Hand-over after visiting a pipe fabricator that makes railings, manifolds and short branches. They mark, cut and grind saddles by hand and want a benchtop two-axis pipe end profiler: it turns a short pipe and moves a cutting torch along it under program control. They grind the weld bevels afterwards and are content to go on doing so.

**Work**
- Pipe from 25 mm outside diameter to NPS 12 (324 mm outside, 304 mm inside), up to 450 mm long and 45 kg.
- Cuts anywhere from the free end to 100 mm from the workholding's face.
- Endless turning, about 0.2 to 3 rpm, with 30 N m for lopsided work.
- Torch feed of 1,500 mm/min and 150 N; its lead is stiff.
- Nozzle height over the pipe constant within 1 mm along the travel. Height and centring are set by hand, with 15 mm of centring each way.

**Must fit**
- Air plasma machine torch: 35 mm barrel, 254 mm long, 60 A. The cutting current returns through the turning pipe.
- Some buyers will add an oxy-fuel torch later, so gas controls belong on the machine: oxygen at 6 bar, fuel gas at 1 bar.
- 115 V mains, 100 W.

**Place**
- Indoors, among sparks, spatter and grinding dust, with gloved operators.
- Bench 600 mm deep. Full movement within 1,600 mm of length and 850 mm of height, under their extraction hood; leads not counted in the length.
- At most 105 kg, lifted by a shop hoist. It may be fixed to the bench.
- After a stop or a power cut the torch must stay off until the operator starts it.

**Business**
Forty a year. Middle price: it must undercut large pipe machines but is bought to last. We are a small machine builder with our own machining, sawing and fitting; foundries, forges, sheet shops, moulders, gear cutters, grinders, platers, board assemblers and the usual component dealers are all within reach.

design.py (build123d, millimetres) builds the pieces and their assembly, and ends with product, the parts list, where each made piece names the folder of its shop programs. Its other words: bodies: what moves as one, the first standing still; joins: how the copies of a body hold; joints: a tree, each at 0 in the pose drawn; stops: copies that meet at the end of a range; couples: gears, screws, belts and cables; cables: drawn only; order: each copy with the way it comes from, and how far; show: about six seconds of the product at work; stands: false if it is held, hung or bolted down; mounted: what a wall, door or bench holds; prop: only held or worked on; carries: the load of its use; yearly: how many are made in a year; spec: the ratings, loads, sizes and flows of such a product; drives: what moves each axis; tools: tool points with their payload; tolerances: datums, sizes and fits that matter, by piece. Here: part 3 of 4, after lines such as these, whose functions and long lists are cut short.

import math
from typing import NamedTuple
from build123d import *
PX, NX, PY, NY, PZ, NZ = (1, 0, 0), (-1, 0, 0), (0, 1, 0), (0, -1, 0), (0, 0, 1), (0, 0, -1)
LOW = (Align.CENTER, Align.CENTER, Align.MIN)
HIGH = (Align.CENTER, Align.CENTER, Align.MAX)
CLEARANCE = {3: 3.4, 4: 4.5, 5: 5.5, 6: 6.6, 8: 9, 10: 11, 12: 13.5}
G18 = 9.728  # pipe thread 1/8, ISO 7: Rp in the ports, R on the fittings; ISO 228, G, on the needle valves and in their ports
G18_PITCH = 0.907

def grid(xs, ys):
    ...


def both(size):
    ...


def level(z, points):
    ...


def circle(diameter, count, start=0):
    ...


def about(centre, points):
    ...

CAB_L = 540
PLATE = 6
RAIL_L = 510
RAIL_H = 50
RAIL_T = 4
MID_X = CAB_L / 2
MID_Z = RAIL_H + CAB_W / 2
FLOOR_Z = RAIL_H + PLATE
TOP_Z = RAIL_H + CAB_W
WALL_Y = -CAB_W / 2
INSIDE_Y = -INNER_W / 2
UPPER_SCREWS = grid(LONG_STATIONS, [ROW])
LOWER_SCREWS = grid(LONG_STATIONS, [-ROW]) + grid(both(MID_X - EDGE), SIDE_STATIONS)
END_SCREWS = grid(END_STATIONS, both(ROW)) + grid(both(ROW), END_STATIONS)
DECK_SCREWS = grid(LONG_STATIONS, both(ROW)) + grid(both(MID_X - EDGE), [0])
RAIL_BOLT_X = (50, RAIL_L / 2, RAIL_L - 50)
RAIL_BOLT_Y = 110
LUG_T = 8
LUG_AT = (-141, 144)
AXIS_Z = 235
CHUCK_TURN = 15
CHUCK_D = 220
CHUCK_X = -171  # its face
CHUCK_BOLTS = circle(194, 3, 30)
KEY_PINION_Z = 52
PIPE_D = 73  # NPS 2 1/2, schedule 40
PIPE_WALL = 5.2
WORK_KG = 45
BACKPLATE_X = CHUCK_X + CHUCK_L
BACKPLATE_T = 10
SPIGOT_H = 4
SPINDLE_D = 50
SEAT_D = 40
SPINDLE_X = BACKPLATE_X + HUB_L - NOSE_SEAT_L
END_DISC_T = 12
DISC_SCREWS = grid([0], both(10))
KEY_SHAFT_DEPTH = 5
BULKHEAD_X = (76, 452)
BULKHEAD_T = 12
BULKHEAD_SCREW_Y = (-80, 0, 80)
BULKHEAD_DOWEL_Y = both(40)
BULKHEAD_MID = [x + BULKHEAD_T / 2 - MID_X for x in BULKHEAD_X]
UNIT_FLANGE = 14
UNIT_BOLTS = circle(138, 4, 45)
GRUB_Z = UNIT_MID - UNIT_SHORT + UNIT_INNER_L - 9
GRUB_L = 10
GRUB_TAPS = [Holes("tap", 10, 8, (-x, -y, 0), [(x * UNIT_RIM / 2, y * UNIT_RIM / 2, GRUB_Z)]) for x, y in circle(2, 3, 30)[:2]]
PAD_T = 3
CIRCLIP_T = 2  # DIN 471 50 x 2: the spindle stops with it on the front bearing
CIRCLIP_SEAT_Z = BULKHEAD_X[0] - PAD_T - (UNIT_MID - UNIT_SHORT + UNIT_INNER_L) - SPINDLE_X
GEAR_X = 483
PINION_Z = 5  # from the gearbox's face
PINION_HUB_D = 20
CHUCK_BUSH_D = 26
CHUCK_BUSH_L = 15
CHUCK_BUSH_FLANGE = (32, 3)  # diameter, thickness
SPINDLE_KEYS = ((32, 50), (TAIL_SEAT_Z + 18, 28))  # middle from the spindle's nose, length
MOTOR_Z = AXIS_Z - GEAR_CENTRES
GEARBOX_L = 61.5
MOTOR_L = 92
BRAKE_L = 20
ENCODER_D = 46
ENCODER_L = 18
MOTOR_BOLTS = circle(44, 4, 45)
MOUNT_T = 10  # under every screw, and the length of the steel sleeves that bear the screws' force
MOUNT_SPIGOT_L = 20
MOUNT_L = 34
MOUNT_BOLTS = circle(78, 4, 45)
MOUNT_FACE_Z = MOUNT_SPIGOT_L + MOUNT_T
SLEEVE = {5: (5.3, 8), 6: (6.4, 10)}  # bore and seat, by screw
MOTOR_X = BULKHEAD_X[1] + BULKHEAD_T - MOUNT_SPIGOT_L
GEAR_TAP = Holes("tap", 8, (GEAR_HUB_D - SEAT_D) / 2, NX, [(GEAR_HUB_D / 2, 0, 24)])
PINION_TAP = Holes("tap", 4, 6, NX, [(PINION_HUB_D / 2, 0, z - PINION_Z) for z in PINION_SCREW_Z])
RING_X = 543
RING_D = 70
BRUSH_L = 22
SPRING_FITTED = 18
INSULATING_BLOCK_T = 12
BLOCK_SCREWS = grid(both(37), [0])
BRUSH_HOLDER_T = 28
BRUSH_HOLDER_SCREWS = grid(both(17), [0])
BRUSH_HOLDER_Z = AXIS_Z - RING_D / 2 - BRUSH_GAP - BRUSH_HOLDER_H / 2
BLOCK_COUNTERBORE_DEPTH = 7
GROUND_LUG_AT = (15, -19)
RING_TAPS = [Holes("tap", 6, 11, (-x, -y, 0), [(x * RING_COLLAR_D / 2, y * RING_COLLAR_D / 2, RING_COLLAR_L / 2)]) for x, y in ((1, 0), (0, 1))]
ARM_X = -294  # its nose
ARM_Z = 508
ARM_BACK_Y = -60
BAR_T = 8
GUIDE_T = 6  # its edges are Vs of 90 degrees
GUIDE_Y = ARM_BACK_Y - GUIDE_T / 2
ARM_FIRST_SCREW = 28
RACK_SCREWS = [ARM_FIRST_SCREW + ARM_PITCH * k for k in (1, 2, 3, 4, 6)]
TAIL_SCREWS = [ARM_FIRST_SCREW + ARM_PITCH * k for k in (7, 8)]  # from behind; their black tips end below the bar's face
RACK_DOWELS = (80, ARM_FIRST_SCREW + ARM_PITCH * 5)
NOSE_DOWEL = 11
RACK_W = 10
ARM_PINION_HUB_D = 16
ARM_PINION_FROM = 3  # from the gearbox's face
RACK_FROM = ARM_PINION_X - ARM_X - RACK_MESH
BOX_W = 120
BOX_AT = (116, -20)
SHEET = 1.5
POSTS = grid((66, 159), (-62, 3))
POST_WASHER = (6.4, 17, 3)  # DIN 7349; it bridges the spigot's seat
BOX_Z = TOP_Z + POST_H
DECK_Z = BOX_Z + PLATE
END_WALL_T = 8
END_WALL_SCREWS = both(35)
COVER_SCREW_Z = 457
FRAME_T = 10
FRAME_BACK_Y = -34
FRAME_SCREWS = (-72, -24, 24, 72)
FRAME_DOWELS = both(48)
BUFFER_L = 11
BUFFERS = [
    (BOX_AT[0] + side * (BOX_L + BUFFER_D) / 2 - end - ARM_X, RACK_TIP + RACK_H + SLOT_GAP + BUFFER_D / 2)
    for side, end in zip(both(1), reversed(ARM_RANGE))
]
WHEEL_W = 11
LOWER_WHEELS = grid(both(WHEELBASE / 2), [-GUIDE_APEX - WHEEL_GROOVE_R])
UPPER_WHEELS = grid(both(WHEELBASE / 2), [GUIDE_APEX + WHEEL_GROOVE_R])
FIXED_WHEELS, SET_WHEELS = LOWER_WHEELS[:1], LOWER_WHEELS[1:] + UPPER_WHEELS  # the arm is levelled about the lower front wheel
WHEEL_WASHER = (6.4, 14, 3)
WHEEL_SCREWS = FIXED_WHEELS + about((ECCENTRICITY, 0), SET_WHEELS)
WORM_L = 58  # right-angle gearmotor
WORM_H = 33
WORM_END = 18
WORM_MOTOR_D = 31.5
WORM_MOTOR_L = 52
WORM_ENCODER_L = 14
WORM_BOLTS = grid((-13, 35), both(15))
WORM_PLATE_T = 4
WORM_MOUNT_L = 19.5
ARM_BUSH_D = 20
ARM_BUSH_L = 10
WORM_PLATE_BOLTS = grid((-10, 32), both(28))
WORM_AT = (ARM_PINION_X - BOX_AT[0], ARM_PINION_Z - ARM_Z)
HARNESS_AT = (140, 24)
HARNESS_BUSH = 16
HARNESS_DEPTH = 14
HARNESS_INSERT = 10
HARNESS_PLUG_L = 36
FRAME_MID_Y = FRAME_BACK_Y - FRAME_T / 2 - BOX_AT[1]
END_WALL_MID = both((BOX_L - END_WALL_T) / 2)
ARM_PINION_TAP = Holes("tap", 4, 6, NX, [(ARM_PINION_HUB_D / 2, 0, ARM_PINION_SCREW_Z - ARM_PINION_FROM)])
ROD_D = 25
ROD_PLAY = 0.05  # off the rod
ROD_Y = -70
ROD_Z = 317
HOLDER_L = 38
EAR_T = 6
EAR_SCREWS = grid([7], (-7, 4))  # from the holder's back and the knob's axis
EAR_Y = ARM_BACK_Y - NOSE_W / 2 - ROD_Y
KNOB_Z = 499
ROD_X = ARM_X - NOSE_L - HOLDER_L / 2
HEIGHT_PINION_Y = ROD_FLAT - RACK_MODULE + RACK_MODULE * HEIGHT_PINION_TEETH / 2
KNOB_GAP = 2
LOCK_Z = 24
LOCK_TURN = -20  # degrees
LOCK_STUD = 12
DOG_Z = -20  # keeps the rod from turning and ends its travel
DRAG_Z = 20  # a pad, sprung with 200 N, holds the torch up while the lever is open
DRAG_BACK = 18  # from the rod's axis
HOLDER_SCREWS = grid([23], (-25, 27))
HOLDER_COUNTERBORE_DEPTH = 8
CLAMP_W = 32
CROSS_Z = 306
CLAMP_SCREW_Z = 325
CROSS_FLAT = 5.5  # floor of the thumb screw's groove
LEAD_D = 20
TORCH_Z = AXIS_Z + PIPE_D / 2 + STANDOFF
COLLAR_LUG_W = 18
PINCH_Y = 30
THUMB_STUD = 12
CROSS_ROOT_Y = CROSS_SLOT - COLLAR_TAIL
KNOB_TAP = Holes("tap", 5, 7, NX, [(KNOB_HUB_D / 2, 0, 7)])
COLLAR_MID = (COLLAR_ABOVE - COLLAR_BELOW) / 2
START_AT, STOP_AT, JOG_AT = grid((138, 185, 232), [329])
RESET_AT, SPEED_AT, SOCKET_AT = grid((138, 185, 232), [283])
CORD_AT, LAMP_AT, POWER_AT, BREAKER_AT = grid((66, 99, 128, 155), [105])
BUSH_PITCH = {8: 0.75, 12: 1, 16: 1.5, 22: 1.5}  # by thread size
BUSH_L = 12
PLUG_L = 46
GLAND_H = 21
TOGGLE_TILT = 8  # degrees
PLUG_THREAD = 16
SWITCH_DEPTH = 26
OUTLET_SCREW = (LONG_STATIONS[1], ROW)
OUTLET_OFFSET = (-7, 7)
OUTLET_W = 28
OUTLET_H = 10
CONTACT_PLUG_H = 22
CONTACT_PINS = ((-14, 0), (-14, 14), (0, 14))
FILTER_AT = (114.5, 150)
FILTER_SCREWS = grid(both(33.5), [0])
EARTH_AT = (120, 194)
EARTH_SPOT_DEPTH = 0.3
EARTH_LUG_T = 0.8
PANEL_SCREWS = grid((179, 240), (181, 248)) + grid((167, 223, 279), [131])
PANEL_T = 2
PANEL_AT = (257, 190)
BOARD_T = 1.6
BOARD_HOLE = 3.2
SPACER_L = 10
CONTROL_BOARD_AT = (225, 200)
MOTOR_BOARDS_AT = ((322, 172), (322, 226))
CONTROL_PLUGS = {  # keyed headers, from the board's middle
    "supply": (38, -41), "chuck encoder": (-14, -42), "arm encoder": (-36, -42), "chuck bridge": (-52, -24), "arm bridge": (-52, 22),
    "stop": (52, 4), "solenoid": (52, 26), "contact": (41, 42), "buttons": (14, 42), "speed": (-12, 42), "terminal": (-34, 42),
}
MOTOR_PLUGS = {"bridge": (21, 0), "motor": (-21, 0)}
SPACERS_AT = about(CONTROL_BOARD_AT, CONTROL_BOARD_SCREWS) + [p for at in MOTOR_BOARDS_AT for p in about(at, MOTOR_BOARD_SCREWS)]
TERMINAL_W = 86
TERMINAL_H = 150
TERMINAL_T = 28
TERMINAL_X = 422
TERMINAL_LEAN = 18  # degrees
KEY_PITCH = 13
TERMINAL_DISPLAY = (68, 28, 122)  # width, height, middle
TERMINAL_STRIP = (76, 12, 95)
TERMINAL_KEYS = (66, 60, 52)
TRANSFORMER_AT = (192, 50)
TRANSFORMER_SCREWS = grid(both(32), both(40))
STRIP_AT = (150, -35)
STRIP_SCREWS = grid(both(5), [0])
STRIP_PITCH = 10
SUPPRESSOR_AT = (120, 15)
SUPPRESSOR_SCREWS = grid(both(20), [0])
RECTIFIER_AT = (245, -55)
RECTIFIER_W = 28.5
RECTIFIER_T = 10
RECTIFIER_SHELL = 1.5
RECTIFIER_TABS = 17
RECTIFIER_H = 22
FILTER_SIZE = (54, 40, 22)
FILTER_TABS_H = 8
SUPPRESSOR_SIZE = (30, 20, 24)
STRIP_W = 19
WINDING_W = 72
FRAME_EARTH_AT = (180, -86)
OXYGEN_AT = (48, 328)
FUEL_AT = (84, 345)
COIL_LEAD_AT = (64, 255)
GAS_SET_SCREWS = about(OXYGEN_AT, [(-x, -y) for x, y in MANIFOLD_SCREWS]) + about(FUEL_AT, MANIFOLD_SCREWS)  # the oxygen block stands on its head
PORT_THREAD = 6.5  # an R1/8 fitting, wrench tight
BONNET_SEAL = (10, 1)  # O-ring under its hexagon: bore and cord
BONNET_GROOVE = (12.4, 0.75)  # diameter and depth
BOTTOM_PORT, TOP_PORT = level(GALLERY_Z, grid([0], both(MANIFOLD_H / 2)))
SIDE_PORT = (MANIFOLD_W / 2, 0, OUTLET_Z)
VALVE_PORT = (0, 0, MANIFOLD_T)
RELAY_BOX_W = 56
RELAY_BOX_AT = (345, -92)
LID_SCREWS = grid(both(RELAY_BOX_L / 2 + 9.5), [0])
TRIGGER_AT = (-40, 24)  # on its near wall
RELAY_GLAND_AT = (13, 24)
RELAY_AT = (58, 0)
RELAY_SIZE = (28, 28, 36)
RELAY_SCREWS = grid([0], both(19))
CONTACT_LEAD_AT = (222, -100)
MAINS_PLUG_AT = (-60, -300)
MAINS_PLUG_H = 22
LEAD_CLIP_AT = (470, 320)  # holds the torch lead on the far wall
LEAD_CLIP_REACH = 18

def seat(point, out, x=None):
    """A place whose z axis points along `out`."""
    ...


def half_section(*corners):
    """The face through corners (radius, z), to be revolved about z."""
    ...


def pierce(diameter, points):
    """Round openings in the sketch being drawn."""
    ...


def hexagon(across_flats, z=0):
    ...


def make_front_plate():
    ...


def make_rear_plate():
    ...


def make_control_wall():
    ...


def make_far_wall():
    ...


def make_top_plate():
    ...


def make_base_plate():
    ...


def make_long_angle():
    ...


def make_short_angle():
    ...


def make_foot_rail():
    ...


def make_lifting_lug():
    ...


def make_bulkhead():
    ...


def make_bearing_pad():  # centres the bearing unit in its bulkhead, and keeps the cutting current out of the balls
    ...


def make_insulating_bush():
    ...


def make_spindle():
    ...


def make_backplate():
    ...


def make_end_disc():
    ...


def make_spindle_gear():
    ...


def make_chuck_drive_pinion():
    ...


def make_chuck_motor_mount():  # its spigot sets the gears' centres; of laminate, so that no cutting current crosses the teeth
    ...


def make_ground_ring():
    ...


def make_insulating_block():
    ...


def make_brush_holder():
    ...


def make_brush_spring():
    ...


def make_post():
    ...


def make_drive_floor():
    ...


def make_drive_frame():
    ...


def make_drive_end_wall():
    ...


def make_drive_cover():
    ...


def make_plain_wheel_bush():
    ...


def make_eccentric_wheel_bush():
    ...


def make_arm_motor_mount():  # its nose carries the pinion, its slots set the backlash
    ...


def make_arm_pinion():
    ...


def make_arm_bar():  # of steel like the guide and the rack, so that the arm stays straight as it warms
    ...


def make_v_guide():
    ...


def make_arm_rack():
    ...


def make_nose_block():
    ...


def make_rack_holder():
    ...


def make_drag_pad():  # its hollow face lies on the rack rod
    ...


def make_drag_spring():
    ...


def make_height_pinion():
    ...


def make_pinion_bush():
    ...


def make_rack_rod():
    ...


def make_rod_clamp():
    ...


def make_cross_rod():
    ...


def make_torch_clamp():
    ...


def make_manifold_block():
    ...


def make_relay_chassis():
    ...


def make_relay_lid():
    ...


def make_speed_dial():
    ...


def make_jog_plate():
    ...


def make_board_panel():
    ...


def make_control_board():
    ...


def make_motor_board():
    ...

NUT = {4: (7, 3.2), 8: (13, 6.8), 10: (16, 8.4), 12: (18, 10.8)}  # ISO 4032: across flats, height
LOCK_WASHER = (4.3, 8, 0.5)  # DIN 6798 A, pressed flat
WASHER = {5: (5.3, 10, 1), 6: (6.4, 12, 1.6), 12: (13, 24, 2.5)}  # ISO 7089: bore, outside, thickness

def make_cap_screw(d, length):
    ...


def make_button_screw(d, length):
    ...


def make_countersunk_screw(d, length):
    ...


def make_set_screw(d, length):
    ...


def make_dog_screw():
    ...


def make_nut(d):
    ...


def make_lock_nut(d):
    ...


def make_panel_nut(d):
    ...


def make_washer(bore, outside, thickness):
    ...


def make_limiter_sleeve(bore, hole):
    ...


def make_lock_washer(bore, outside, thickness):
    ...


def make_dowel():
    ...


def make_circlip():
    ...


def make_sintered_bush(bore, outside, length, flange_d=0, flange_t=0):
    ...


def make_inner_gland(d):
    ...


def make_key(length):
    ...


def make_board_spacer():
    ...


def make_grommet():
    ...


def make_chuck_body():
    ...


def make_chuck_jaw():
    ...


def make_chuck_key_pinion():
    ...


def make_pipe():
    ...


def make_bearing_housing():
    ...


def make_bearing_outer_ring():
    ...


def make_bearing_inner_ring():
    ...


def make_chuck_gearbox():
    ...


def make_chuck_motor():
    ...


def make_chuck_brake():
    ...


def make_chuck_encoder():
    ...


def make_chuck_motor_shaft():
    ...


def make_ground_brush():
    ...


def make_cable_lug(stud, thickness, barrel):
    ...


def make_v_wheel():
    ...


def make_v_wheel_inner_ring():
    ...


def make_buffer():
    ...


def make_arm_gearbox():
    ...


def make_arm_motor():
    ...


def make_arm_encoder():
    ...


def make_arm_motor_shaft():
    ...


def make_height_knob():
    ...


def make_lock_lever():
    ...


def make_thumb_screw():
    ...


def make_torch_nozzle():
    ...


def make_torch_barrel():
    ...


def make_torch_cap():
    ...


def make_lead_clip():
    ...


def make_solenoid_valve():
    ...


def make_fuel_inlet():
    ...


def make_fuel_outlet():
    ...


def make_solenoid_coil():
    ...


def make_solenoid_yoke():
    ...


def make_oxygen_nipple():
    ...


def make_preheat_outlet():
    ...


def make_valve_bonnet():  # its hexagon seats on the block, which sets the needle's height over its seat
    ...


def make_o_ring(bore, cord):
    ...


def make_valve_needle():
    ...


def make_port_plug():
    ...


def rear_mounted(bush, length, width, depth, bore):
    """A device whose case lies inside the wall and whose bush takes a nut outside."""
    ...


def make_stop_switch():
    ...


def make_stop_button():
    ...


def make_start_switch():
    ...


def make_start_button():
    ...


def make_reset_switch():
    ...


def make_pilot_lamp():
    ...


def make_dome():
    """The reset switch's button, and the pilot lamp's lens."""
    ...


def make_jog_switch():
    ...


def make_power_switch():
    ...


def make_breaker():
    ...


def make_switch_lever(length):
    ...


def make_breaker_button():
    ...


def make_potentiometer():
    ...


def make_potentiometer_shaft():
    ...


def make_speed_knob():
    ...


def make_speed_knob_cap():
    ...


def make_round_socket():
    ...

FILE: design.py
def make_terminal_plug():
    with BuildPart() as plug:
        revolve(
            half_section(
                (0, 0), (PLUG_THREAD / 2, 0), (PLUG_THREAD / 2, 8), (14, 8), (14, 20), (11, 21), (11, 32), (7, 38), (7, PLUG_L), (0, PLUG_L),
            ),
            Axis.Z,
        )
        with Locations(*level(9, circle(29, 12))):  # coupling ring
            Cylinder(1.5, 12, align=LOW, mode=Mode.SUBTRACT)
        with Locations((0, 0, PLUG_L - 1)):  # cable clamp
            Box(22, 8, 6, align=HIGH)
    return plug.part


def make_harness_socket():
    return rear_mounted(HARNESS_BUSH, HARNESS_BUSH + 4, HARNESS_BUSH + 4, HARNESS_DEPTH, HARNESS_INSERT)


def make_harness_plug():
    mouth, grip = BUSH_L - PLATE, HARNESS_BUSH / 2
    with BuildPart() as plug:
        revolve(
            half_section(
                (0, -PLATE), (HARNESS_INSERT / 2, -PLATE), (HARNESS_INSERT / 2, mouth), (grip, mouth), (grip, HARNESS_PLUG_L - 12),
                (grip / 2, HARNESS_PLUG_L), (0, HARNESS_PLUG_L),
            ),
            Axis.Z,
        )
    return plug.part


def make_cable_gland():
    with BuildPart() as gland:
        Cylinder(8.5, GLAND_H, align=LOW)
        fillet(gland.edges().sort_by(Axis.Z)[-1], 4)
        extrude(hexagon(20), amount=5)
        extrude(hexagon(18, 8), amount=8)
        Cylinder(8, BUSH_L, align=HIGH)
        Hole(3.6)
    return gland.part


def make_contact_outlet():
    with BuildPart() as outlet:
        with BuildSketch():
            with Locations(OUTLET_OFFSET):
                RectangleRounded(OUTLET_W, OUTLET_W, 2)
        extrude(amount=OUTLET_H)
        with Locations((0, 0, OUTLET_H)):
            CounterBoreHole(CLEARANCE[6] / 2, 5.75, OUTLET_H - 4)
        with Locations(*level(OUTLET_H, CONTACT_PINS)):
            Hole(1.5, 7)
    return outlet.part


def make_contact_plug():
    with BuildPart() as plug:
        with Locations((*OUTLET_OFFSET, OUTLET_H)):
            Box(OUTLET_W - 1, OUTLET_W - 1, CONTACT_PLUG_H, align=LOW)
        fillet(plug.edges().filter_by(Axis.Z) + plug.edges().group_by(Axis.Z)[-1], 2.5)
        with Locations(*level(OUTLET_H, CONTACT_PINS)):
            Cylinder(1.5, 6, align=HIGH)
    return plug.part


def flanged_case(length, width, height, screws):
    """A potted or canned part with a foot 2 thick."""
    with BuildPart() as case:
        Box(length, width, height, align=LOW)
        fillet(case.edges().filter_by(Axis.Z) + case.edges().group_by(Axis.Z)[-1], 2)
        with BuildSketch():
            RectangleRounded(2 * abs(screws[0][0]) + 10, 2 * abs(screws[0][1]) + 10, 3)
            pierce(CLEARANCE[4], screws)
        extrude(amount=2)
    return case.part


def make_line_filter():
    return flanged_case(*FILTER_SIZE, FILTER_SCREWS)


def make_line_filter_terminals():
    with BuildPart() as terminals:
        with BuildSketch(Plane.XY.offset(FILTER_SIZE[2])):
            RectangleRounded(32, 34, 3)
        extrude(amount=FILTER_TABS_H)
    return terminals.part


def make_surge_suppressor():
    return flanged_case(*SUPPRESSOR_SIZE, SUPPRESSOR_SCREWS)


def make_torch_relay():
    return flanged_case(*RELAY_SIZE, RELAY_SCREWS)


def make_transformer():
    with BuildPart() as transformer:
        with BuildSketch():
            RectangleRounded(84, 92, 4)
            pierce(CLEARANCE[4], TRANSFORMER_SCREWS)
        extrude(amount=2)
        Box(84, 44, 72, align=LOW)  # core EI 84
        add(make_transformer_bobbin(), mode=Mode.SUBTRACT)
    return transformer.part


def make_transformer_bobbin():
    with BuildPart() as bobbin:
        with BuildSketch(Plane.XY.offset(17)):
            RectangleRounded(54, WINDING_W, 10)
            Rectangle(28, 44, mode=Mode.SUBTRACT)
        extrude(amount=40)
    return bobbin.part


def make_rectifier():
    potting = make_rectifier_potting()
    with BuildPart() as case:
        with BuildSketch():
            RectangleRounded(RECTIFIER_W, RECTIFIER_W, 2)
            pierce(5, [(0, 0)])
        extrude(amount=RECTIFIER_T)
        add(potting, mode=Mode.SUBTRACT)
    return case.part


def make_rectifier_potting():
    with BuildPart() as potting:
        with BuildSketch(Plane.XY.offset(RECTIFIER_T / 2)):
            Rectangle(RECTIFIER_W - 2 * RECTIFIER_SHELL, RECTIFIER_W - 2 * RECTIFIER_SHELL)
            pierce(9, [(0, 0)])
        extrude(amount=RECTIFIER_T / 2)
        with Locations(*level(RECTIFIER_T, grid(both(RECTIFIER_TABS / 2), both(RECTIFIER_TABS / 2)))):
            Box(6.3, 0.8, RECTIFIER_H - RECTIFIER_T, align=LOW)
    return potting.part


def make_terminal_strip():
    with BuildPart() as strip:
        Box(3 * STRIP_PITCH - 1, STRIP_W, 10, align=LOW)
        with GridLocations(STRIP_PITCH, 9.6, 3, 2):
            Cylinder(3.2, 15.5, align=LOW)
            with Locations((0, 0, 15.5)):
                Hole(2.4, 4)
        with Locations(*STRIP_SCREWS):
            Hole(BOARD_HOLE / 2)
    return strip.part


def make_mains_plug():  # NEMA 5-15P
    with BuildPart() as plug:
        Box(MAINS_PLUG_H, 26, 30, align=HIGH)
        fillet(plug.edges().filter_by(Axis.Z), 6)
        Cone(5, 9, 45, align=HIGH)
        with Locations(*grid([-5], both(6.35))):
            Box(6.35, 1.5, 16, align=LOW)
        with Locations((6.9, 0)):
            Cylinder(2.4, 20, align=LOW)
    return plug.part


def make_terminal_case():
    with BuildPart() as case:
        with BuildSketch():
            RectangleRounded(TERMINAL_W, TERMINAL_H, 5, align=(Align.CENTER, Align.MIN))
        extrude(amount=TERMINAL_T)
        fillet(case.edges().group_by(Axis.Z)[-1], 3)
        with BuildSketch(Plane.XY.offset(TERMINAL_T / 2)):  # seam between the halves
            with Locations((0, TERMINAL_H / 2)):
                Rectangle(TERMINAL_W + 2, TERMINAL_H + 2)
                RectangleRounded(TERMINAL_W - 1.2, TERMINAL_H - 1.2, 4.4, mode=Mode.SUBTRACT)
        extrude(amount=0.8, mode=Mode.SUBTRACT)
        with BuildSketch(Plane.XY.offset(TERMINAL_T)):
            for width, height, middle in (TERMINAL_DISPLAY, TERMINAL_STRIP, TERMINAL_KEYS):
                with Locations((0, middle)):
                    RectangleRounded(width, height, 3)
        extrude(amount=-2, mode=Mode.SUBTRACT)
    return case.part


def terminal_inlay(width, height, middle, keys=False):
    with BuildPart() as inlay:
        with BuildSketch(Plane((0, middle, TERMINAL_T - 2))):
            RectangleRounded(width, height, 3)
        extrude(amount=1.2)
        if keys:
            with BuildSketch(Plane((0, middle, TERMINAL_T - 2))):
                with GridLocations(KEY_PITCH - 1, KEY_PITCH + 1, 5, 4):
                    RectangleRounded(KEY_PITCH - 3.5, KEY_PITCH - 2, 1.5)
            extrude(amount=3)
    return inlay.part


def make_terminal_display():
    return terminal_inlay(*TERMINAL_DISPLAY)


def make_terminal_name_plate():
    return terminal_inlay(*TERMINAL_STRIP)


def make_terminal_keys():
    return terminal_inlay(*TERMINAL_KEYS, keys=True)


# ---- Places
OVER = Rot(180, 0, 0)
SIDEWAYS = Rot(0, 90, 0)


def spots(frame, points, z=0, turn=Rot()):
    return [frame * Pos(x, y, z) * turn for x, y in points]


def wall(at, out=0):
    return seat((at[0], WALL_Y - out, at[1]), NY, PX)


def inside(at, out=0):
    return seat((at[0], INSIDE_Y + out, at[1]), PY, NX)


FRONT, REAR = seat((PLATE, 0, MID_Z), NX, NY), seat((CAB_L - PLATE, 0, MID_Z), PX, PY)
NEAR, FAR = seat((MID_X, INSIDE_Y, MID_Z), NY, PX), seat((MID_X, -INSIDE_Y, MID_Z), PY, NX)
BASE, TOP = Pos(MID_X, 0, RAIL_H), Pos(MID_X, 0, TOP_Z - PLATE)
LONG_ANGLES = [Pos(MID_X, 0, MID_Z) * Rot(turn, 0, 0) * Pos(0, INSIDE_Y, INSIDE_Y) for turn in (0, 90, 180, 270)]
SHORT_ANGLES = [end * OVER * Rot(0, 0, turn) * Pos(0, INSIDE_Y, 0) for end in (FRONT, REAR) for turn in (0, 90, 180, 270)]
CABINET_SCREWS = [
    spots(BASE, DECK_SCREWS, 0, OVER), spots(FRONT, END_SCREWS, PLATE), spots(REAR, END_SCREWS, PLATE),
    spots(FAR, UPPER_SCREWS, PLATE), spots(FAR, LOWER_SCREWS, PLATE),
    spots(NEAR, [p for p in UPPER_SCREWS if p != OUTLET_SCREW], PLATE), spots(NEAR, LOWER_SCREWS, PLATE), spots(TOP, DECK_SCREWS, PLATE),
]
BULKHEAD_SCREWS = [spots(BASE, grid(BULKHEAD_MID, BULKHEAD_SCREW_Y), 0, OVER), spots(TOP, grid(BULKHEAD_MID, BULKHEAD_SCREW_Y), PLATE)]
RAIL_BOLTS = spots(Pos(), grid(RAIL_BOLT_X, both(RAIL_BOLT_Y)))
LUGS = [end * Pos(*LUG_AT, PLATE) for end in (FRONT, REAR)]

BULKHEADS = [seat((x, 0, AXIS_Z), PX, PY) for x in BULKHEAD_X]
UNITS = [seat((x - PAD_T, 0, AXIS_Z), NX, NY) for x in BULKHEAD_X]
UNIT_BOLT_PLACES = [place for unit in UNITS for place in spots(unit, UNIT_BOLTS, UNIT_FLANGE)]
GRUBS = [unit * seat((0, 0, GRUB_Z), tap.way) * OVER * Pos(0, 0, SPINDLE_D / 2 + GRUB_L) for unit in UNITS for tap in GRUB_TAPS]
SPIN = seat((0, 0, AXIS_Z), PX, PZ) * Rot(0, 0, -CHUCK_TURN)
SPINDLE, CHUCK, BACKPLATE, GEAR, RING = (SPIN * Pos(0, 0, x) for x in (SPINDLE_X, CHUCK_X, BACKPLATE_X, GEAR_X, RING_X))
JAWS = [CHUCK * Rot(0, 0, turn) * Pos(PIPE_D / 2, 0, 0) for turn in (0, 120, 240)]
END_DISC = BACKPLATE * Pos(0, 0, -SPIGOT_H) * OVER
KEYS = [SPINDLE * Pos(SEAT_D / 2 - KEY_SHAFT_DEPTH, 0, middle) * SIDEWAYS for middle, _ in SPINDLE_KEYS]
MOTOR = seat((MOTOR_X, 0, MOTOR_Z), PX, PY)
MOTOR_TURN = MOTOR * Rot(0, 0, 180)
PINION = MOTOR_TURN * Pos(0, 0, PINION_Z)
CHUCK_BRAKE = MOTOR * Pos(0, 0, -GEARBOX_L - MOTOR_L) * OVER
CHUCK_ENCODER = MOTOR * Pos(0, 0, -GEARBOX_L - MOTOR_L - BRAKE_L) * Rot(0, 180, 0)
GROUND = seat((CAB_L, 0, BRUSH_HOLDER_Z), PX, PY)
BRUSH_HOLDER = GROUND * Pos(0, 0, INSULATING_BLOCK_T)
BRUSH = Pos(CAB_L + INSULATING_BLOCK_T + BRUSH_HOLDER_T / 2, 0, AXIS_Z - RING_D / 2 - BRUSH_L)
GROUND_LUG = BRUSH_HOLDER * Pos(*GROUND_LUG_AT, BRUSH_HOLDER_T) * Rot(0, 0, -165)

BOX = Pos(*BOX_AT, BOX_Z)
FRAME = seat((BOX_AT[0], FRAME_BACK_Y, ARM_Z), NY, PX)
WHEELS = spots(FRAME, LOWER_WHEELS + UPPER_WHEELS, FRAME_BACK_Y - GUIDE_Y)
WHEEL_WASHERS = spots(FRAME, WHEEL_SCREWS, FRAME_BACK_Y - GUIDE_Y + WHEEL_W / 2)
WORM = FRAME * Pos(*WORM_AT, -WORM_PLATE_T)
WORM_TURN = WORM * Rot(0, 0, 90)
ARM_PINION = WORM_TURN * Pos(0, 0, ARM_PINION_FROM)

PINION_SCREWS = [pinion * Pos(at) * SIDEWAYS for pinion, tap in ((PINION, PINION_TAP), (ARM_PINION, ARM_PINION_TAP)) for at in tap.at]
ARM_MOTOR = WORM * Pos(WORM_L - WORM_END, 0, -WORM_H / 2) * SIDEWAYS
ARM_ENCODER = ARM_MOTOR * Pos(0, 0, WORM_MOTOR_L)
ARM = seat((ARM_X, ARM_BACK_Y, ARM_Z), NY, PX)
HOLDER = Pos(ROD_X, ROD_Y, KNOB_Z)
HEIGHT_PINION = HOLDER * seat((0, HEIGHT_PINION_Y, 0), NX, NY)
KNOB = HEIGHT_PINION * Pos(0, 0, HOLDER_L / 2 + KNOB_GAP)
LOCK = HOLDER * seat((0, -(ROD_D - ROD_PLAY) / 2 - LOCK_STUD, LOCK_Z), NY, PX) * Rot(0, 0, LOCK_TURN)
DRAG = HOLDER * seat((DRAG_BACK, 0, DRAG_Z), NX, PY)
CLAMP, COLLAR, TORCH = Pos(ROD_X, ROD_Y, CROSS_Z), Pos(ROD_X, 0, CROSS_Z), Pos(ROD_X, 0, TORCH_Z)
THUMB = CLAMP * seat((CROSS_FLAT + THUMB_STUD, 0, 0), PX)

MANIFOLDS = OXYGEN, FUEL = wall(OXYGEN_AT) * Rot(0, 0, 180), wall(FUEL_AT)
SOLENOID, OXYGEN_NIPPLE, PREHEAT_OUTLET = OXYGEN * seat(TOP_PORT, PY, PZ), OXYGEN * seat(BOTTOM_PORT, NY, PX), OXYGEN * seat(SIDE_PORT, PX, PY)
FUEL_INLET, FUEL_OUTLET = FUEL * seat(BOTTOM_PORT, NY, PZ), FUEL * seat(SIDE_PORT, PX, NY)
VALVES = [block * Pos(VALVE_PORT) for block in MANIFOLDS]
HARNESS = Pos(*HARNESS_AT, TOP_Z)
OUTLET = NEAR * Pos(*OUTLET_SCREW, PLATE)
RELAY_BOX = Pos(*RELAY_BOX_AT, TOP_Z)
RELAY = RELAY_BOX * Pos(*RELAY_AT, SHEET)
TRIGGER, RELAY_GLAND = (RELAY_BOX * seat((x, -RELAY_BOX_W / 2, z), NY, PX) for x, z in (TRIGGER_AT, RELAY_GLAND_AT))
TRANSFORMER, STRIP, SUPPRESSOR, RECTIFIER = (Pos(*at, FLOOR_Z) for at in (TRANSFORMER_AT, STRIP_AT, SUPPRESSOR_AT, RECTIFIER_AT))
EARTH_STACK = LOCK_WASHER[2] + EARTH_LUG_T  # the serrated washer lies under the lug, and bites into the bare metal
EARTH_SEATS = [
    inside(EARTH_AT, -EARTH_SPOT_DEPTH), inside(EARTH_AT, EARTH_STACK + NUT[4][1] - EARTH_SPOT_DEPTH) * Rot(0, 0, 180),
    Pos(*FRAME_EARTH_AT, FLOOR_Z - EARTH_SPOT_DEPTH) * Rot(0, 0, 180),
]
EARTH_LUGS = [place * Pos(0, 0, LOCK_WASHER[2]) for place in EARTH_SEATS]
MAINS_PLUG = seat((*MAINS_PLUG_AT, MAINS_PLUG_H / 2), NX, PZ)
BOARD = inside(CONTROL_BOARD_AT, SPACER_L)
BRIDGES = [inside(at, SPACER_L) for at in MOTOR_BOARDS_AT]
LEAD_CLIP = seat((LEAD_CLIP_AT[0], -WALL_Y, LEAD_CLIP_AT[1]), PY, NX)
TERMINAL = Pos(TERMINAL_X, WALL_Y - TERMINAL_H * math.sin(math.radians(TERMINAL_LEAN)), 0) * Rot(90 - TERMINAL_LEAN, 0, 0)
WASHERS = [spots(GROUND, BLOCK_SCREWS, INSULATING_BLOCK_T), spots(MOTOR, MOUNT_BOLTS, MOUNT_FACE_Z)]
POST_WASHERS = spots(Pos(), POSTS, TOP_Z - PLATE, OVER)
LONG_SCREWS = [
    *BULKHEAD_SCREWS, *[[place * Pos(0, 0, WASHER[6][2]) for place in row] for row in WASHERS],
    [place * Pos(0, 0, POST_WASHER[2]) for place in POST_WASHERS],
]
SMALL_SCREWS = [
    spots(TRANSFORMER, TRANSFORMER_SCREWS, 2) + spots(SUPPRESSOR, SUPPRESSOR_SCREWS, 2) + [EARTH_SEATS[2] * Pos(0, 0, EARTH_STACK)],
    spots(WORM, WORM_BOLTS, WORM_PLATE_T),
    *[[BOX * seat((x, side * BOX_W / 2, COVER_SCREW_Z - BOX_Z), (0, side, 0)) for x in END_WALL_MID] for side in both(1)],
    spots(RELAY, RELAY_SCREWS, 2),
    spots(RELAY_BOX, LID_SCREWS, SHEET),
]
LONG_SMALL_SCREWS = [
    [wall(at) for at in (*about(FILTER_AT, FILTER_SCREWS), EARTH_AT)],
    [RECTIFIER * Pos(0, 0, RECTIFIER_T)],
    spots(BOX, grid(END_WALL_MID, END_WALL_SCREWS), 0, OVER),
]
SMALL_CAP_SCREWS = [[inside(at) for at in GAS_SET_SCREWS], spots(WORM, WORM_PLATE_BOLTS, 0, OVER)]
CAP_SCREWS = [
    spots(BOX, grid(FRAME_SCREWS, [FRAME_MID_Y]), 0, OVER),
    spots(GROUND, BRUSH_HOLDER_SCREWS, BLOCK_COUNTERBORE_DEPTH, OVER),
    [CLAMP * seat((0, -CLAMP_W / 2, CLAMP_SCREW_Z - CROSS_Z), NY)],
    [COLLAR * seat((-COLLAR_LUG_W / 2, PINCH_Y, COLLAR_MID), NX)],
]
SMALL_NUTS = [
    spots(inside(FILTER_AT), FILTER_SCREWS, 2),
    [place * Pos(0, 0, EARTH_STACK) for place in EARTH_SEATS[:2]],
    [inside(at, PANEL_T) for at in PANEL_SCREWS],
]
DOWELS = [
    spots(BASE, grid(BULKHEAD_MID, BULKHEAD_DOWEL_Y)), spots(TOP, grid(BULKHEAD_MID, BULKHEAD_DOWEL_Y), PLATE, OVER),
    spots(BOX, grid(FRAME_DOWELS, [FRAME_MID_Y])), spots(ARM, grid([NOSE_DOWEL, *RACK_DOWELS], [0]), GUIDE_T, OVER),
]
BUFFER_PLACES = spots(ARM, BUFFERS, 0, OVER)

if __name__ == "__main__":
    cabinet_screw, long_screw = make_button_screw(6, 12), make_button_screw(6, 20)
    small_screw, long_small_screw = make_button_screw(4, 8), make_button_screw(4, 16)
    small_cap_screw, cap_screw, board_screw, unit_bolt = make_cap_screw(4, 12), make_cap_screw(5, 16), make_button_screw(3, 6), make_cap_screw(12, 50)
    assembly = Compound(children=[
        BASE * make_base_plate(),  # Base plate-1
        FRONT * make_front_plate(),  # Front plate-1
        REAR * make_rear_plate(),  # Rear plate-1
        NEAR * make_control_wall(),  # Control wall-1
        FAR * make_far_wall(),  # Far wall-1
        TOP * make_top_plate(),  # Top plate-1
        *LONG_ANGLES * make_long_angle(),  # Long angle
        *SHORT_ANGLES * make_short_angle(),  # Short angle
        *[place * cabinet_screw for row in CABINET_SCREWS for place in row],  # Cabinet screw
        *[Pos(RAIL_L / 2, 0, 0) * Rot(0, 0, turn) for turn in (0, 180)] * make_foot_rail(),  # Foot rail
        *[place * Pos(0, 0, RAIL_H - RAIL_T) * OVER for place in RAIL_BOLTS] * make_button_screw(8, 20),  # Rail bolt
        *[place * Pos(0, 0, FLOOR_Z) for place in RAIL_BOLTS] * make_nut(8),  # Rail nut
        *LUGS * make_lifting_lug(),  # Lifting lug
        *[place * Pos(0, 0, LUG_T) for place in LUGS] * make_button_screw(10, 30),  # Lug bolt
        *[place * Pos(0, 0, -PLATE) * OVER for place in LUGS] * make_lock_nut(10),  # Lug nut
        *BULKHEADS * make_bulkhead(),  # Bulkhead
        *sum(DOWELS, []) * make_dowel(),  # Dowel
        *sum(LONG_SCREWS, []) * long_screw,  # Button screw M6x20
        *BULKHEADS * make_bearing_pad(),  # Bearing pad
        *UNITS * make_bearing_housing(),  # Bearing housing
        *UNITS * make_bearing_outer_ring(),  # Bearing outer ring
        *UNITS * make_bearing_inner_ring(),  # Bearing inner ring
        *GRUBS * make_set_screw(10, GRUB_L),  # Bearing grub screw
        *[place * OVER for place in UNIT_BOLT_PLACES] * make_insulating_bush(),  # Insulating bush
        *[place * Pos(0, 0, PAD_T) for place in UNIT_BOLT_PLACES] * make_washer(*WASHER[12]),  # Washer M12
        *[place * Pos(0, 0, PAD_T + WASHER[12][2]) for place in UNIT_BOLT_PLACES] * unit_bolt,  # Bearing bolt
        *[place * Pos(0, 0, -UNIT_FLANGE - PAD_T - BULKHEAD_T) * OVER for place in UNIT_BOLT_PLACES] * make_lock_nut(12),  # Nut M12
        SPINDLE * make_spindle(),  # Spindle-1
        SPINDLE * Pos(0, 0, CIRCLIP_SEAT_Z - CIRCLIP_T) * make_circlip(),  # Spindle circlip-1
        KEYS[0] * make_key(SPINDLE_KEYS[0][1]),  # Backplate key-1
        KEYS[1] * make_key(SPINDLE_KEYS[1][1]),  # Gear key-1
        BACKPLATE * make_backplate(),  # Backplate-1
        END_DISC * make_end_disc(),  # End disc-1
        *spots(END_DISC, DISC_SCREWS, END_DISC_T) * make_cap_screw(8, 25),  # End disc screw
        *spots(BACKPLATE, CHUCK_BOLTS, BACKPLATE_T) * make_cap_screw(12, 30),  # Chuck screw
        CHUCK * make_chuck_body(),  # Chuck body-1
        *JAWS * make_chuck_jaw(),  # Chuck jaw
        *[
            CHUCK * Rot(0, 0, turn) * Pos(CHUCK_D / 2 - 1, 0, KEY_PINION_Z) * SIDEWAYS for turn in (60, 180, 300)
        ] * make_chuck_key_pinion(),  # Chuck key socket
        CHUCK * make_pipe(),  # Pipe-1
        GEAR * make_spindle_gear(),  # Spindle gear-1
        GEAR * Pos(GEAR_TAP.at[0]) * SIDEWAYS * make_set_screw(8, 12),  # Gear set screw-1
        MOTOR * make_chuck_motor_mount(),  # Chuck motor mount-1
        MOTOR * Pos(0, 0, MOUNT_L) * make_sintered_bush(PINION_HUB_D, CHUCK_BUSH_D, CHUCK_BUSH_L, *CHUCK_BUSH_FLANGE),  # Chuck pinion bush-1
        *spots(MOTOR, MOUNT_BOLTS, MOUNT_SPIGOT_L) * make_limiter_sleeve(*SLEEVE[6]),  # Sleeve M6
        *spots(MOTOR, MOTOR_BOLTS) * make_limiter_sleeve(*SLEEVE[5]),  # Sleeve M5
        *spots(MOTOR, MOTOR_BOLTS, MOUNT_T) * make_washer(*WASHER[5]),  # Washer M5
        *spots(MOTOR, MOTOR_BOLTS, MOUNT_T + WASHER[5][2]) * make_cap_screw(5, 20),  # Gearbox screw
        MOTOR * make_chuck_gearbox(),  # Chuck gearbox-1
        MOTOR * Pos(0, 0, -GEARBOX_L) * OVER * make_chuck_motor(),  # Chuck motor-1
        CHUCK_BRAKE * make_chuck_brake(),  # Chuck brake-1
        CHUCK_ENCODER * make_chuck_encoder(),  # Chuck encoder-1
        MOTOR_TURN * make_chuck_motor_shaft(),  # Chuck motor shaft-1
        PINION * make_chuck_drive_pinion(),  # Chuck drive pinion-1
        *PINION_SCREWS * make_set_screw(4, 5),  # Pinion set screw
        *sum(WASHERS, []) * make_washer(*WASHER[6]),  # Washer M6
        RING * make_ground_ring(),  # Ground ring-1
        *[RING * seat(tap.at[0], tap.way) * OVER for tap in RING_TAPS] * make_set_screw(6, 10),  # Ring set screw
        GROUND * make_insulating_block(),  # Insulating block-1
        BRUSH_HOLDER * make_brush_holder(),  # Brush holder-1
        BRUSH * make_ground_brush(),  # Ground brush-1
        BRUSH * Pos(0, 0, -SPRING_FITTED) * make_brush_spring(),  # Brush spring-1
        GROUND_LUG * make_cable_lug(8, 2, 12),  # Ground lug-1
        GROUND_LUG * Pos(0, 0, 2) * make_cap_screw(8, 16),  # Ground screw-1
        *spots(Pos(), POSTS, TOP_Z) * make_post(),  # Post
        *POST_WASHERS * make_washer(*POST_WASHER),  # Post washer
        *spots(Pos(), POSTS, DECK_Z) * make_countersunk_screw(6, 20),  # Post screw
        BOX * make_drive_floor(),  # Drive floor-1
        FRAME * make_drive_frame(),  # Drive frame-1
        *[BOX * seat((x - END_WALL_T / 2, 0, PLATE), PX, PY) for x in END_WALL_MID] * make_drive_end_wall(),  # Drive end wall
        BOX * make_drive_cover(),  # Drive cover-1
        *spots(FRAME, FIXED_WHEELS, FRAME_T) * make_plain_wheel_bush(),  # Plain wheel bush
        *spots(FRAME, SET_WHEELS, FRAME_T) * make_eccentric_wheel_bush(),  # Eccentric wheel bush
        *WHEELS * make_v_wheel(),  # V wheel
        *WHEELS * make_v_wheel_inner_ring(),  # V wheel inner ring
        *WHEEL_WASHERS * make_washer(*WHEEL_WASHER),  # Wheel washer
        *[place * Pos(0, 0, WHEEL_WASHER[2]) for place in WHEEL_WASHERS] * make_button_screw(6, 40),  # Wheel screw
        WORM * make_arm_motor_mount(),  # Arm motor mount-1
        WORM * Pos(0, 0, WORM_MOUNT_L) * make_sintered_bush(ARM_PINION_HUB_D, ARM_BUSH_D, ARM_BUSH_L),  # Arm pinion bush-1
        WORM * make_arm_gearbox(),  # Arm gearbox-1
        ARM_MOTOR * make_arm_motor(),  # Arm motor-1
        ARM_ENCODER * make_arm_encoder(),  # Arm encoder-1
        WORM_TURN * make_arm_motor_shaft(),  # Arm motor shaft-1
        ARM_PINION * make_arm_pinion(),  # Arm pinion-1
        ARM * make_v_guide(),  # V guide-1
        ARM * Pos(0, 0, GUIDE_T) * make_arm_bar(),  # Arm bar-1
        ARM * Pos(RACK_FROM, 0, -RACK_W) * make_arm_rack(),  # Arm rack-1
        *spots(ARM, grid([ARM_FIRST_SCREW, *RACK_SCREWS], [0]), GUIDE_T + BAR_T) * make_button_screw(5, 25),  # Arm screw
        *spots(ARM, grid(TAIL_SCREWS, [0]), 0, OVER) * make_button_screw(5, 12),  # Tail screw
        *BUFFER_PLACES * make_buffer(),  # Buffer
        *BUFFER_PLACES * make_washer(*SLEEVE[6], BUFFER_L),  # Buffer sleeve
        *[place * Pos(0, 0, BUFFER_L) for place in BUFFER_PLACES] * make_cap_screw(6, 16),  # Buffer screw
        Pos(ARM_X, ARM_BACK_Y, ARM_Z) * make_nose_block(),  # Nose block-1
        HOLDER * make_rack_holder(),  # Rack holder-1
        *[HOLDER * seat((HOLDER_COUNTERBORE_DEPTH - HOLDER_L / 2, y, z), NX) for y, z in HOLDER_SCREWS] * make_cap_screw(5, 40),  # Holder screw
        *[HOLDER * seat((HOLDER_L / 2 + x, EAR_Y - EAR_T, z), NY) for x, z in EAR_SCREWS] * make_button_screw(5, 16),  # Ear screw
        HEIGHT_PINION * make_height_pinion(),  # Height pinion-1
        HEIGHT_PINION * Pos(0, 0, HOLDER_L / 2) * OVER * make_pinion_bush(),  # Pinion bush-1
        KNOB * make_height_knob(),  # Height knob-1
        KNOB * Pos(KNOB_TAP.at[0]) * SIDEWAYS * make_set_screw(5, 6),  # Set screw M5x6-1
        DRAG * make_drag_pad(),  # Drag pad-1
        DRAG * OVER * make_drag_spring(),  # Drag spring-1
        LOCK * make_lock_lever(),  # Lock lever-1
        HOLDER * seat((HOLDER_L / 2, 0, DOG_Z), PX) * make_dog_screw(),  # Dog screw-1
        Pos(ROD_X, ROD_Y, ROD_Z) * make_rack_rod(),  # Rack rod-1
        CLAMP * make_rod_clamp(),  # Rod clamp-1
        THUMB * make_thumb_screw(),  # Thumb screw-1
        COLLAR * seat((0, CROSS_ROOT_Y, 0), NY, PX) * make_cross_rod(),  # Cross rod-1
        COLLAR * make_torch_clamp(),  # Torch clamp-1
        TORCH * make_torch_barrel(),  # Torch barrel-1
        TORCH * make_torch_nozzle(),  # Torch nozzle-1
        TORCH * make_torch_cap(),  # Torch cap-1
        LEAD_CLIP * make_lead_clip(),  # Lead clip-1
        LEAD_CLIP * Pos(0, 0, 2) * make_button_screw(6, 8),  # Clip screw-1
        *MANIFOLDS * make_manifold_block(),  # Manifold block
        *VALVES * make_valve_bonnet(),  # Valve bonnet
        *VALVES * make_valve_needle(),  # Valve needle
        *[place * Pos(0, 0, BONNET_GROOVE[1] / 2) for place in VALVES] * make_o_ring(*BONNET_SEAL),  # Valve O-ring
        SOLENOID * make_solenoid_valve(),  # Solenoid valve-1
        SOLENOID * make_solenoid_coil(),  # Solenoid coil-1
        SOLENOID * make_solenoid_yoke(),  # Solenoid yoke-1
        OXYGEN_NIPPLE * make_oxygen_nipple(),  # Oxygen nipple-1
        PREHEAT_OUTLET * make_preheat_outlet(),  # Preheat outlet-1
        FUEL_INLET * make_fuel_inlet(),  # Fuel inlet-1
        FUEL_OUTLET * make_fuel_outlet(),  # Fuel outlet-1
        FUEL * seat(TOP_PORT, PY) * make_port_plug(),  # Port plug-1
        wall(STOP_AT) * make_stop_switch(),  # Stop switch-1
        wall(STOP_AT) * make_stop_button(),  # Stop button-1
        wall(START_AT) * make_start_switch(),  # Start switch-1
        wall(START_AT) * make_start_button(),  # Start button-1
        wall(RESET_AT) * make_reset_switch(),  # Reset switch-1
        wall(RESET_AT) * make_dome(),  # Reset button-1
        wall(JOG_AT) * make_jog_switch(),  # Jog switch-1
        wall(JOG_AT, 3) * make_switch_lever(38),  # Jog lever-1
        wall(JOG_AT) * make_jog_plate(),  # Jog plate-1
        wall(SPEED_AT) * make_potentiometer(),  # Potentiometer-1
        wall(SPEED_AT) * make_potentiometer_shaft(),  # Potentiometer shaft-1
        wall(SPEED_AT) * make_speed_dial(),  # Speed dial-1
        wall(SPEED_AT) * make_speed_knob(),  # Speed knob-1
        wall(SPEED_AT) * make_speed_knob_cap(),  # Speed knob cap-1
        *[wall(SOCKET_AT), TRIGGER] * make_round_socket(),  # Round socket
        wall(SOCKET_AT) * make_terminal_plug(),  # Terminal plug-1
        *[wall(CORD_AT), RELAY_GLAND] * make_cable_gland(),  # Cable gland
        wall(LAMP_AT) * make_pilot_lamp(),  # Pilot lamp-1
        wall(LAMP_AT) * make_dome(),  # Pilot lens-1
        wall(POWER_AT) * make_power_switch(),  # Power switch-1
        wall(POWER_AT, 3) * Rot(TOGGLE_TILT, 0, 0) * make_switch_lever(20),  # Power lever-1
        wall(BREAKER_AT) * make_breaker(),  # Breaker-1
        wall(BREAKER_AT) * make_breaker_button(),  # Breaker button-1
        *[inside(START_AT), inside(STOP_AT), inside(SOCKET_AT), TRIGGER * Pos(0, 0, -SHEET) * OVER] * make_panel_nut(22),  # Panel nut M22
        *[inside(CORD_AT), RELAY_GLAND * Pos(0, 0, -SHEET) * OVER, HARNESS] * make_panel_nut(16),  # Panel nut M16
        *[inside(RESET_AT), inside(LAMP_AT), wall(JOG_AT, SHEET), wall(POWER_AT), wall(BREAKER_AT)] * make_panel_nut(12),  # Panel nut M12
        wall(SPEED_AT, SHEET) * make_panel_nut(8),  # Panel nut M8-1
        OUTLET * make_contact_outlet(),  # Contact outlet-1
        OUTLET * Pos(0, 0, 4) * make_button_screw(6, 16),  # Button screw M6x16-1
        OUTLET * make_contact_plug(),  # Contact plug-1
        *[inside(COIL_LEAD_AT), Pos(*CONTACT_LEAD_AT, TOP_Z - PLATE) * OVER] * make_inner_gland(12),  # Lead gland
        HARNESS * make_harness_socket(),  # Harness socket-1
        HARNESS * make_harness_plug(),  # Harness plug-1
        Pos(*HARNESS_AT, DECK_Z) * make_grommet(),  # Grommet-1
        wall(PANEL_AT, -PLATE - PANEL_T) * make_board_panel(),  # Board panel-1
        *[wall(at) for at in PANEL_SCREWS] * make_button_screw(4, 12),  # Panel screw
        *[inside(at) for at in SPACERS_AT] * make_board_spacer(),  # Board spacer
        BOARD * make_control_board(),  # Control board-1
        *BRIDGES * make_motor_board(),  # Motor board
        *[inside(at, SPACER_L + BOARD_T) for at in SPACERS_AT] * board_screw,  # Board screw
        inside(FILTER_AT) * make_line_filter(),  # Line filter-1
        inside(FILTER_AT) * make_line_filter_terminals(),  # Line filter terminals-1
        *EARTH_LUGS * make_cable_lug(4, EARTH_LUG_T, 4.5),  # Earth lug
        *EARTH_SEATS * make_lock_washer(*LOCK_WASHER),  # Lock washer M4
        *sum(SMALL_NUTS, []) * make_nut(4),  # Nut M4
        TRANSFORMER * make_transformer(),  # Transformer-1
        TRANSFORMER * make_transformer_bobbin(),  # Transformer bobbin-1
        RECTIFIER * make_rectifier(),  # Rectifier-1
        RECTIFIER * make_rectifier_potting(),  # Rectifier potting-1
        SUPPRESSOR * make_surge_suppressor(),  # Surge suppressor-1
        STRIP * make_terminal_strip(),  # Terminal strip-1
        *spots(STRIP, STRIP_SCREWS, 10) * make_button_screw(3, 16),  # Strip screw
        RELAY_BOX * make_relay_chassis(),  # Relay chassis-1
        RELAY_BOX * make_relay_lid(),  # Relay lid-1
        RELAY * make_torch_relay(),  # Torch relay-1
        *sum(SMALL_SCREWS, []) * small_screw,  # Button screw M4x8
        *sum(LONG_SMALL_SCREWS, []) * long_small_screw,  # Button screw M4x16
        *sum(SMALL_CAP_SCREWS, []) * small_cap_screw,  # Cap screw M4x12
        *sum(CAP_SCREWS, []) * cap_screw,  # Cap screw M5x16
        MAINS_PLUG * make_mains_plug(),  # Mains plug-1
        TERMINAL * make_terminal_case(),  # Keypad case-1
        TERMINAL * make_terminal_display(),  # Keypad display-1
        TERMINAL * make_terminal_name_plate(),  # Keypad plate-1
        TERMINAL * make_terminal_keys(),  # Keypad keys-1
    ])


# ---- Product
def made(name, material, finish, **more):
    return {name: {"folder": name.lower().replace(" ", "_"), "material": material, "finish": finish, **more}}


def standard(finish=None, **names):
    return {name.replace("_", " "): {"bought": size, **({"finish": finish} if finish else {})} for name, size in names.items()}


def unit(bought, *parts):
    """The parts of one bought unit: (name, material, finish, grams, thread, ...)."""
    return {
        name: {"bought": bought, "material": material, "finish": finish, "grams": grams, **({"threads": threads} if threads else {})}
        for name, material, finish, grams, *threads in parts
    }


def thread(d, pitch, z0, z1, male=True):
    return {"male": male, "d": d, "pitch": pitch, "from": [0, 0, z0], "to": [0, 0, z1]}


def tapped(*patterns):
    return [
        {"male": False, "d": h.d, "pitch": h.pitch, "from": p, "to": Vector(p) + Vector(h.way) * h.depth} for h in patterns if h.kind == "tap"
        for p in h.at
    ]


def front_bush(d):
    return thread(d, BUSH_PITCH[d], 0, -BUSH_L)


def rear_bush(d):
    return thread(d, BUSH_PITCH[d], -PLATE, BUSH_L - PLATE)


def copies(name, first, last=None):
    return [f"{name}-{n}" for n in (range(first, last + 1) if last else range(1, first + 1))]


def in_rows(name, rows):
    """The copies' names, row by row, for rows of places."""
    names = iter(copies(name, sum(map(len, rows))))
    return [[next(names) for _ in row] for row in rows]


def put(names, way, travel=40, **more):
    return {"put": [names] if isinstance(names, str) else names, "from": way, "travel": travel, **more}


def group(name, first, *steps):
    return {"group": name, "steps": [{"put": [first] if isinstance(first, str) else first}, *steps]}


def point(frame, x=0, y=0, z=0):
    return (frame * Pos(x, y, z)).position


def joint(name, kind, on, frame, axis, **more):
    return {"name": name, "type": kind, "on": on, "moves": name, "at": frame.position, "axis": axis, **more}


def cable(d, finish, *corners, first="frame"):
    """A cable along a line of corners, each rounded to four diameters; it rides on the body `first` up to its first bend."""
    corners = [Vector(c) for c in corners]
    ways = [(b - a).normalized() for a, b in zip(corners, corners[1:])]
    through = [[first, corners[0], ways[0]]]
    for corner, before, after in zip(corners[1:], ways, ways[1:]):
        reach = 4 * d * math.tan(math.radians(before.get_angle(after)) / 2)
        body = first if len(through) == 1 else "frame"
        through += [[body, corner - before * reach, before], [body, corner + after * reach, after]]
    return {"d": d, "finish": finish, "through": [*through, ["frame", corners[-1], ways[-1]]]}


def jumper(d, finish, start, end, y):
    """A lead that leaves and arrives along y, and crosses over at the given y."""
    return cable(d, finish, start, (start.X, y, start.Z), (end.X, y, end.Z), end)


def header(name, along=0):
    return point(BOARD, CONTROL_PLUGS[name][0] + along, CONTROL_PLUGS[name][1], BOARD_T)


def behind(at, depth, x=0, y=0):
    return point(wall(at), x, y, -depth)


def pole(n, side):
    return point(STRIP, n * STRIP_PITCH, side * STRIP_W / 2, 5)


def hanging(d, finish, *points, ways):
    """A cable that hangs or lies free through the points; `ways` sets its direction at some of them."""
    points = [Vector(p) for p in points]
    chords = [b - a for a, b in zip(points[:1] + points, points[1:] + points[-1:])]
    for n, way in ways.items():
        chords[n] = Vector(way)
    return {"d": d, "finish": finish, "through": [["frame", p, chord.normalized()] for p, chord in zip(points, chords)]}


ALU, SOFT_ALU, BRASS, LAMINATE = "aluminium 6061-T6", "aluminium 5052-H32", "brass C360", "phenolic laminate"
MILD, C45, STAINLESS = "mild steel S235", "steel C45", "stainless steel 303"
BLACK, BRIGHT, CHROMATE, OLIVE = "#17151d paint", "aluminium", "#dccb9f paint", "#9a8a48 paint"
LIVE, NEUTRAL, EARTH, PLUS, SIGNAL = "black plastic", "white plastic", "green plastic", "red plastic", "grey plastic"
PORT = thread(G18, G18_PITCH, 0, -PORT_THREAD)
SWITCH_BACK, FILTER_TOP = PLATE + SWITCH_DEPTH, PLATE + FILTER_SIZE[2] + FILTER_TABS_H
BRIDGE_IN, BRIDGE_OUT = ([point(board, *MOTOR_PLUGS[name], BOARD_T) for board in BRIDGES] for name in ("bridge", "motor"))
CHUCK_PLUG = [point(CHUCK_ENCODER, ENCODER_D / 2 + 5, y, ENCODER_L / 2) for y in both(4)]
ARM_PLUG = point(ARM_ENCODER, (WORM_MOTOR_D - 3.5) / 2 + 5, 0, WORM_ENCODER_L / 2)
PRIMARY = [point(TRANSFORMER, x, -WINDING_W / 2, 45) for x in (-15, -5)]
SECONDARY = [point(TRANSFORMER, x, -WINDING_W / 2, z) for x, z in ((5, 52), (15, 44))]
RECTIFIER_TAB = [point(RECTIFIER, x, y, RECTIFIER_H) for x, y in grid(both(RECTIFIER_TABS / 2), both(RECTIFIER_TABS / 2))]
CORE_END, EARTH_BARREL = [behind(CORD_AT, 22, *at) for at in circle(3, 3, 210)], [point(lug, 16, 0, 2.35) for lug in EARTH_LUGS]
FILTER_EARTH = behind(FILTER_AT, FILTER_TOP, y=12)

SUPPRESSOR_LEAD = [point(SUPPRESSOR, x, -SUPPRESSOR_SIZE[1] / 2, 16) for x in both(5)]
OUTLET_TOP, CONTACT_SIDE = (
    point(OUTLET * Pos(*OUTLET_OFFSET), *at) for at in ((0, OUTLET_W / 2, OUTLET_H / 2), ((OUTLET_W - 1) / 2, 0, OUTLET_H + CONTACT_PLUG_H / 2))
)
LEAD_EYE = point(LEAD_CLIP, 0, LEAD_CLIP_REACH, LEAD_D / 2 + 2.5)
base_screws, front_screws, rear_screws, far_angle_screws, far_screws, near_angle_screws, near_screws, top_screws = in_rows(
    "Cabinet screw", CABINET_SCREWS,
)
block_washers, mount_washers = in_rows("Washer M6", WASHERS)
mains_screws, worm_screws, near_cover_screws, far_cover_screws, relay_screws, lid_screws = in_rows("Button screw M4x8", SMALL_SCREWS)
filter_screws, rectifier_screw, end_wall_screws = in_rows("Button screw M4x16", LONG_SMALL_SCREWS)
manifold_screws, worm_plate_screws = in_rows("Cap screw M4x12", SMALL_CAP_SCREWS)
low_bulkhead_screws, high_bulkhead_screws, block_screws, mount_screws, post_screws = in_rows("Button screw M6x20", LONG_SCREWS)
filter_nuts, earth_nuts, panel_nuts = in_rows("Nut M4", SMALL_NUTS)
frame_screws, brush_holder_screws, clamp_screw, pinch_screw = in_rows("Cap screw M5x16", CAP_SCREWS)
base_dowels, top_dowels, floor_dowels, arm_dowels = in_rows("Dowel", DOWELS)
chuck = ["Chuck body-1", *copies("Chuck jaw", 3), *copies("Chuck key socket", 3)]
torch = ["Torch barrel-1", "Torch nozzle-1", "Torch cap-1"]
buffers = [[f"Buffer-{n}", f"Buffer sleeve-{n}"] for n in (1, 2)]
valves = [[f"Valve bonnet-{n}", f"Valve needle-{n}", f"Valve O-ring-{n}"] for n in (1, 2)]
keypad = ["Keypad case-1", "Keypad display-1", "Keypad plate-1", "Keypad keys-1"]
WORK_WEIGHT = round(9.81 * WORK_KG)
HEADER_PIPE_D, SADDLE_STEP = 76, 20


def saddle(turn):
    return round(12 + math.sqrt((HEADER_PIPE_D / 2) ** 2 - ((PIPE_D / 2 - PIPE_WALL) * math.sin(math.radians(turn))) ** 2), 1)


product = {
    "name": "Benchtop two-axis pipe end profiler",
    "yearly": 40,
    "pieces": {
        **made("Base plate", ALU, BLACK), **made("Front plate", ALU, BLACK), **made("Rear plate", ALU, BLACK),
        **made("Control wall", ALU, BLACK), **made("Far wall", ALU, BLACK), **made("Top plate", ALU, BLACK),
        **made("Long angle", MILD, "zinc steel"), **made("Short angle", MILD, "zinc steel"),
        **made("Foot rail", MILD, BLACK), **made("Lifting lug", MILD, "zinc steel"),
        **made("Bulkhead", ALU, BRIGHT), **made("Bearing pad", LAMINATE, "#7a4a22 plastic"), **made("Insulating bush", LAMINATE, "#7a4a22 plastic"),
        **made("Spindle", C45, "bright steel"), **made("Backplate", "cast iron", "bright steel"), **made("End disc", MILD, "zinc steel"),
        **made("Spindle gear", "cast iron", "blackened steel"), **made("Chuck drive pinion", "alloy steel 42CrMo4", "blackened steel"),
        **made("Chuck motor mount", LAMINATE, "#7a4a22 plastic"),
        **made("Ground ring", "copper", "copper"), **made("Insulating block", LAMINATE, "#7a4a22 plastic"),
        **made("Brush holder", BRASS, "brass"), **made("Brush spring", "stainless steel 304", "stainless steel"),
        **made("Post", ALU, BRIGHT), **made("Drive floor", ALU, BLACK), **made("Drive frame", ALU, BRIGHT),
        **made("Drive end wall", ALU, BLACK), **made("Drive cover", SOFT_ALU, BLACK),
        **made("Plain wheel bush", STAINLESS, "stainless steel"), **made("Eccentric wheel bush", STAINLESS, "stainless steel"),
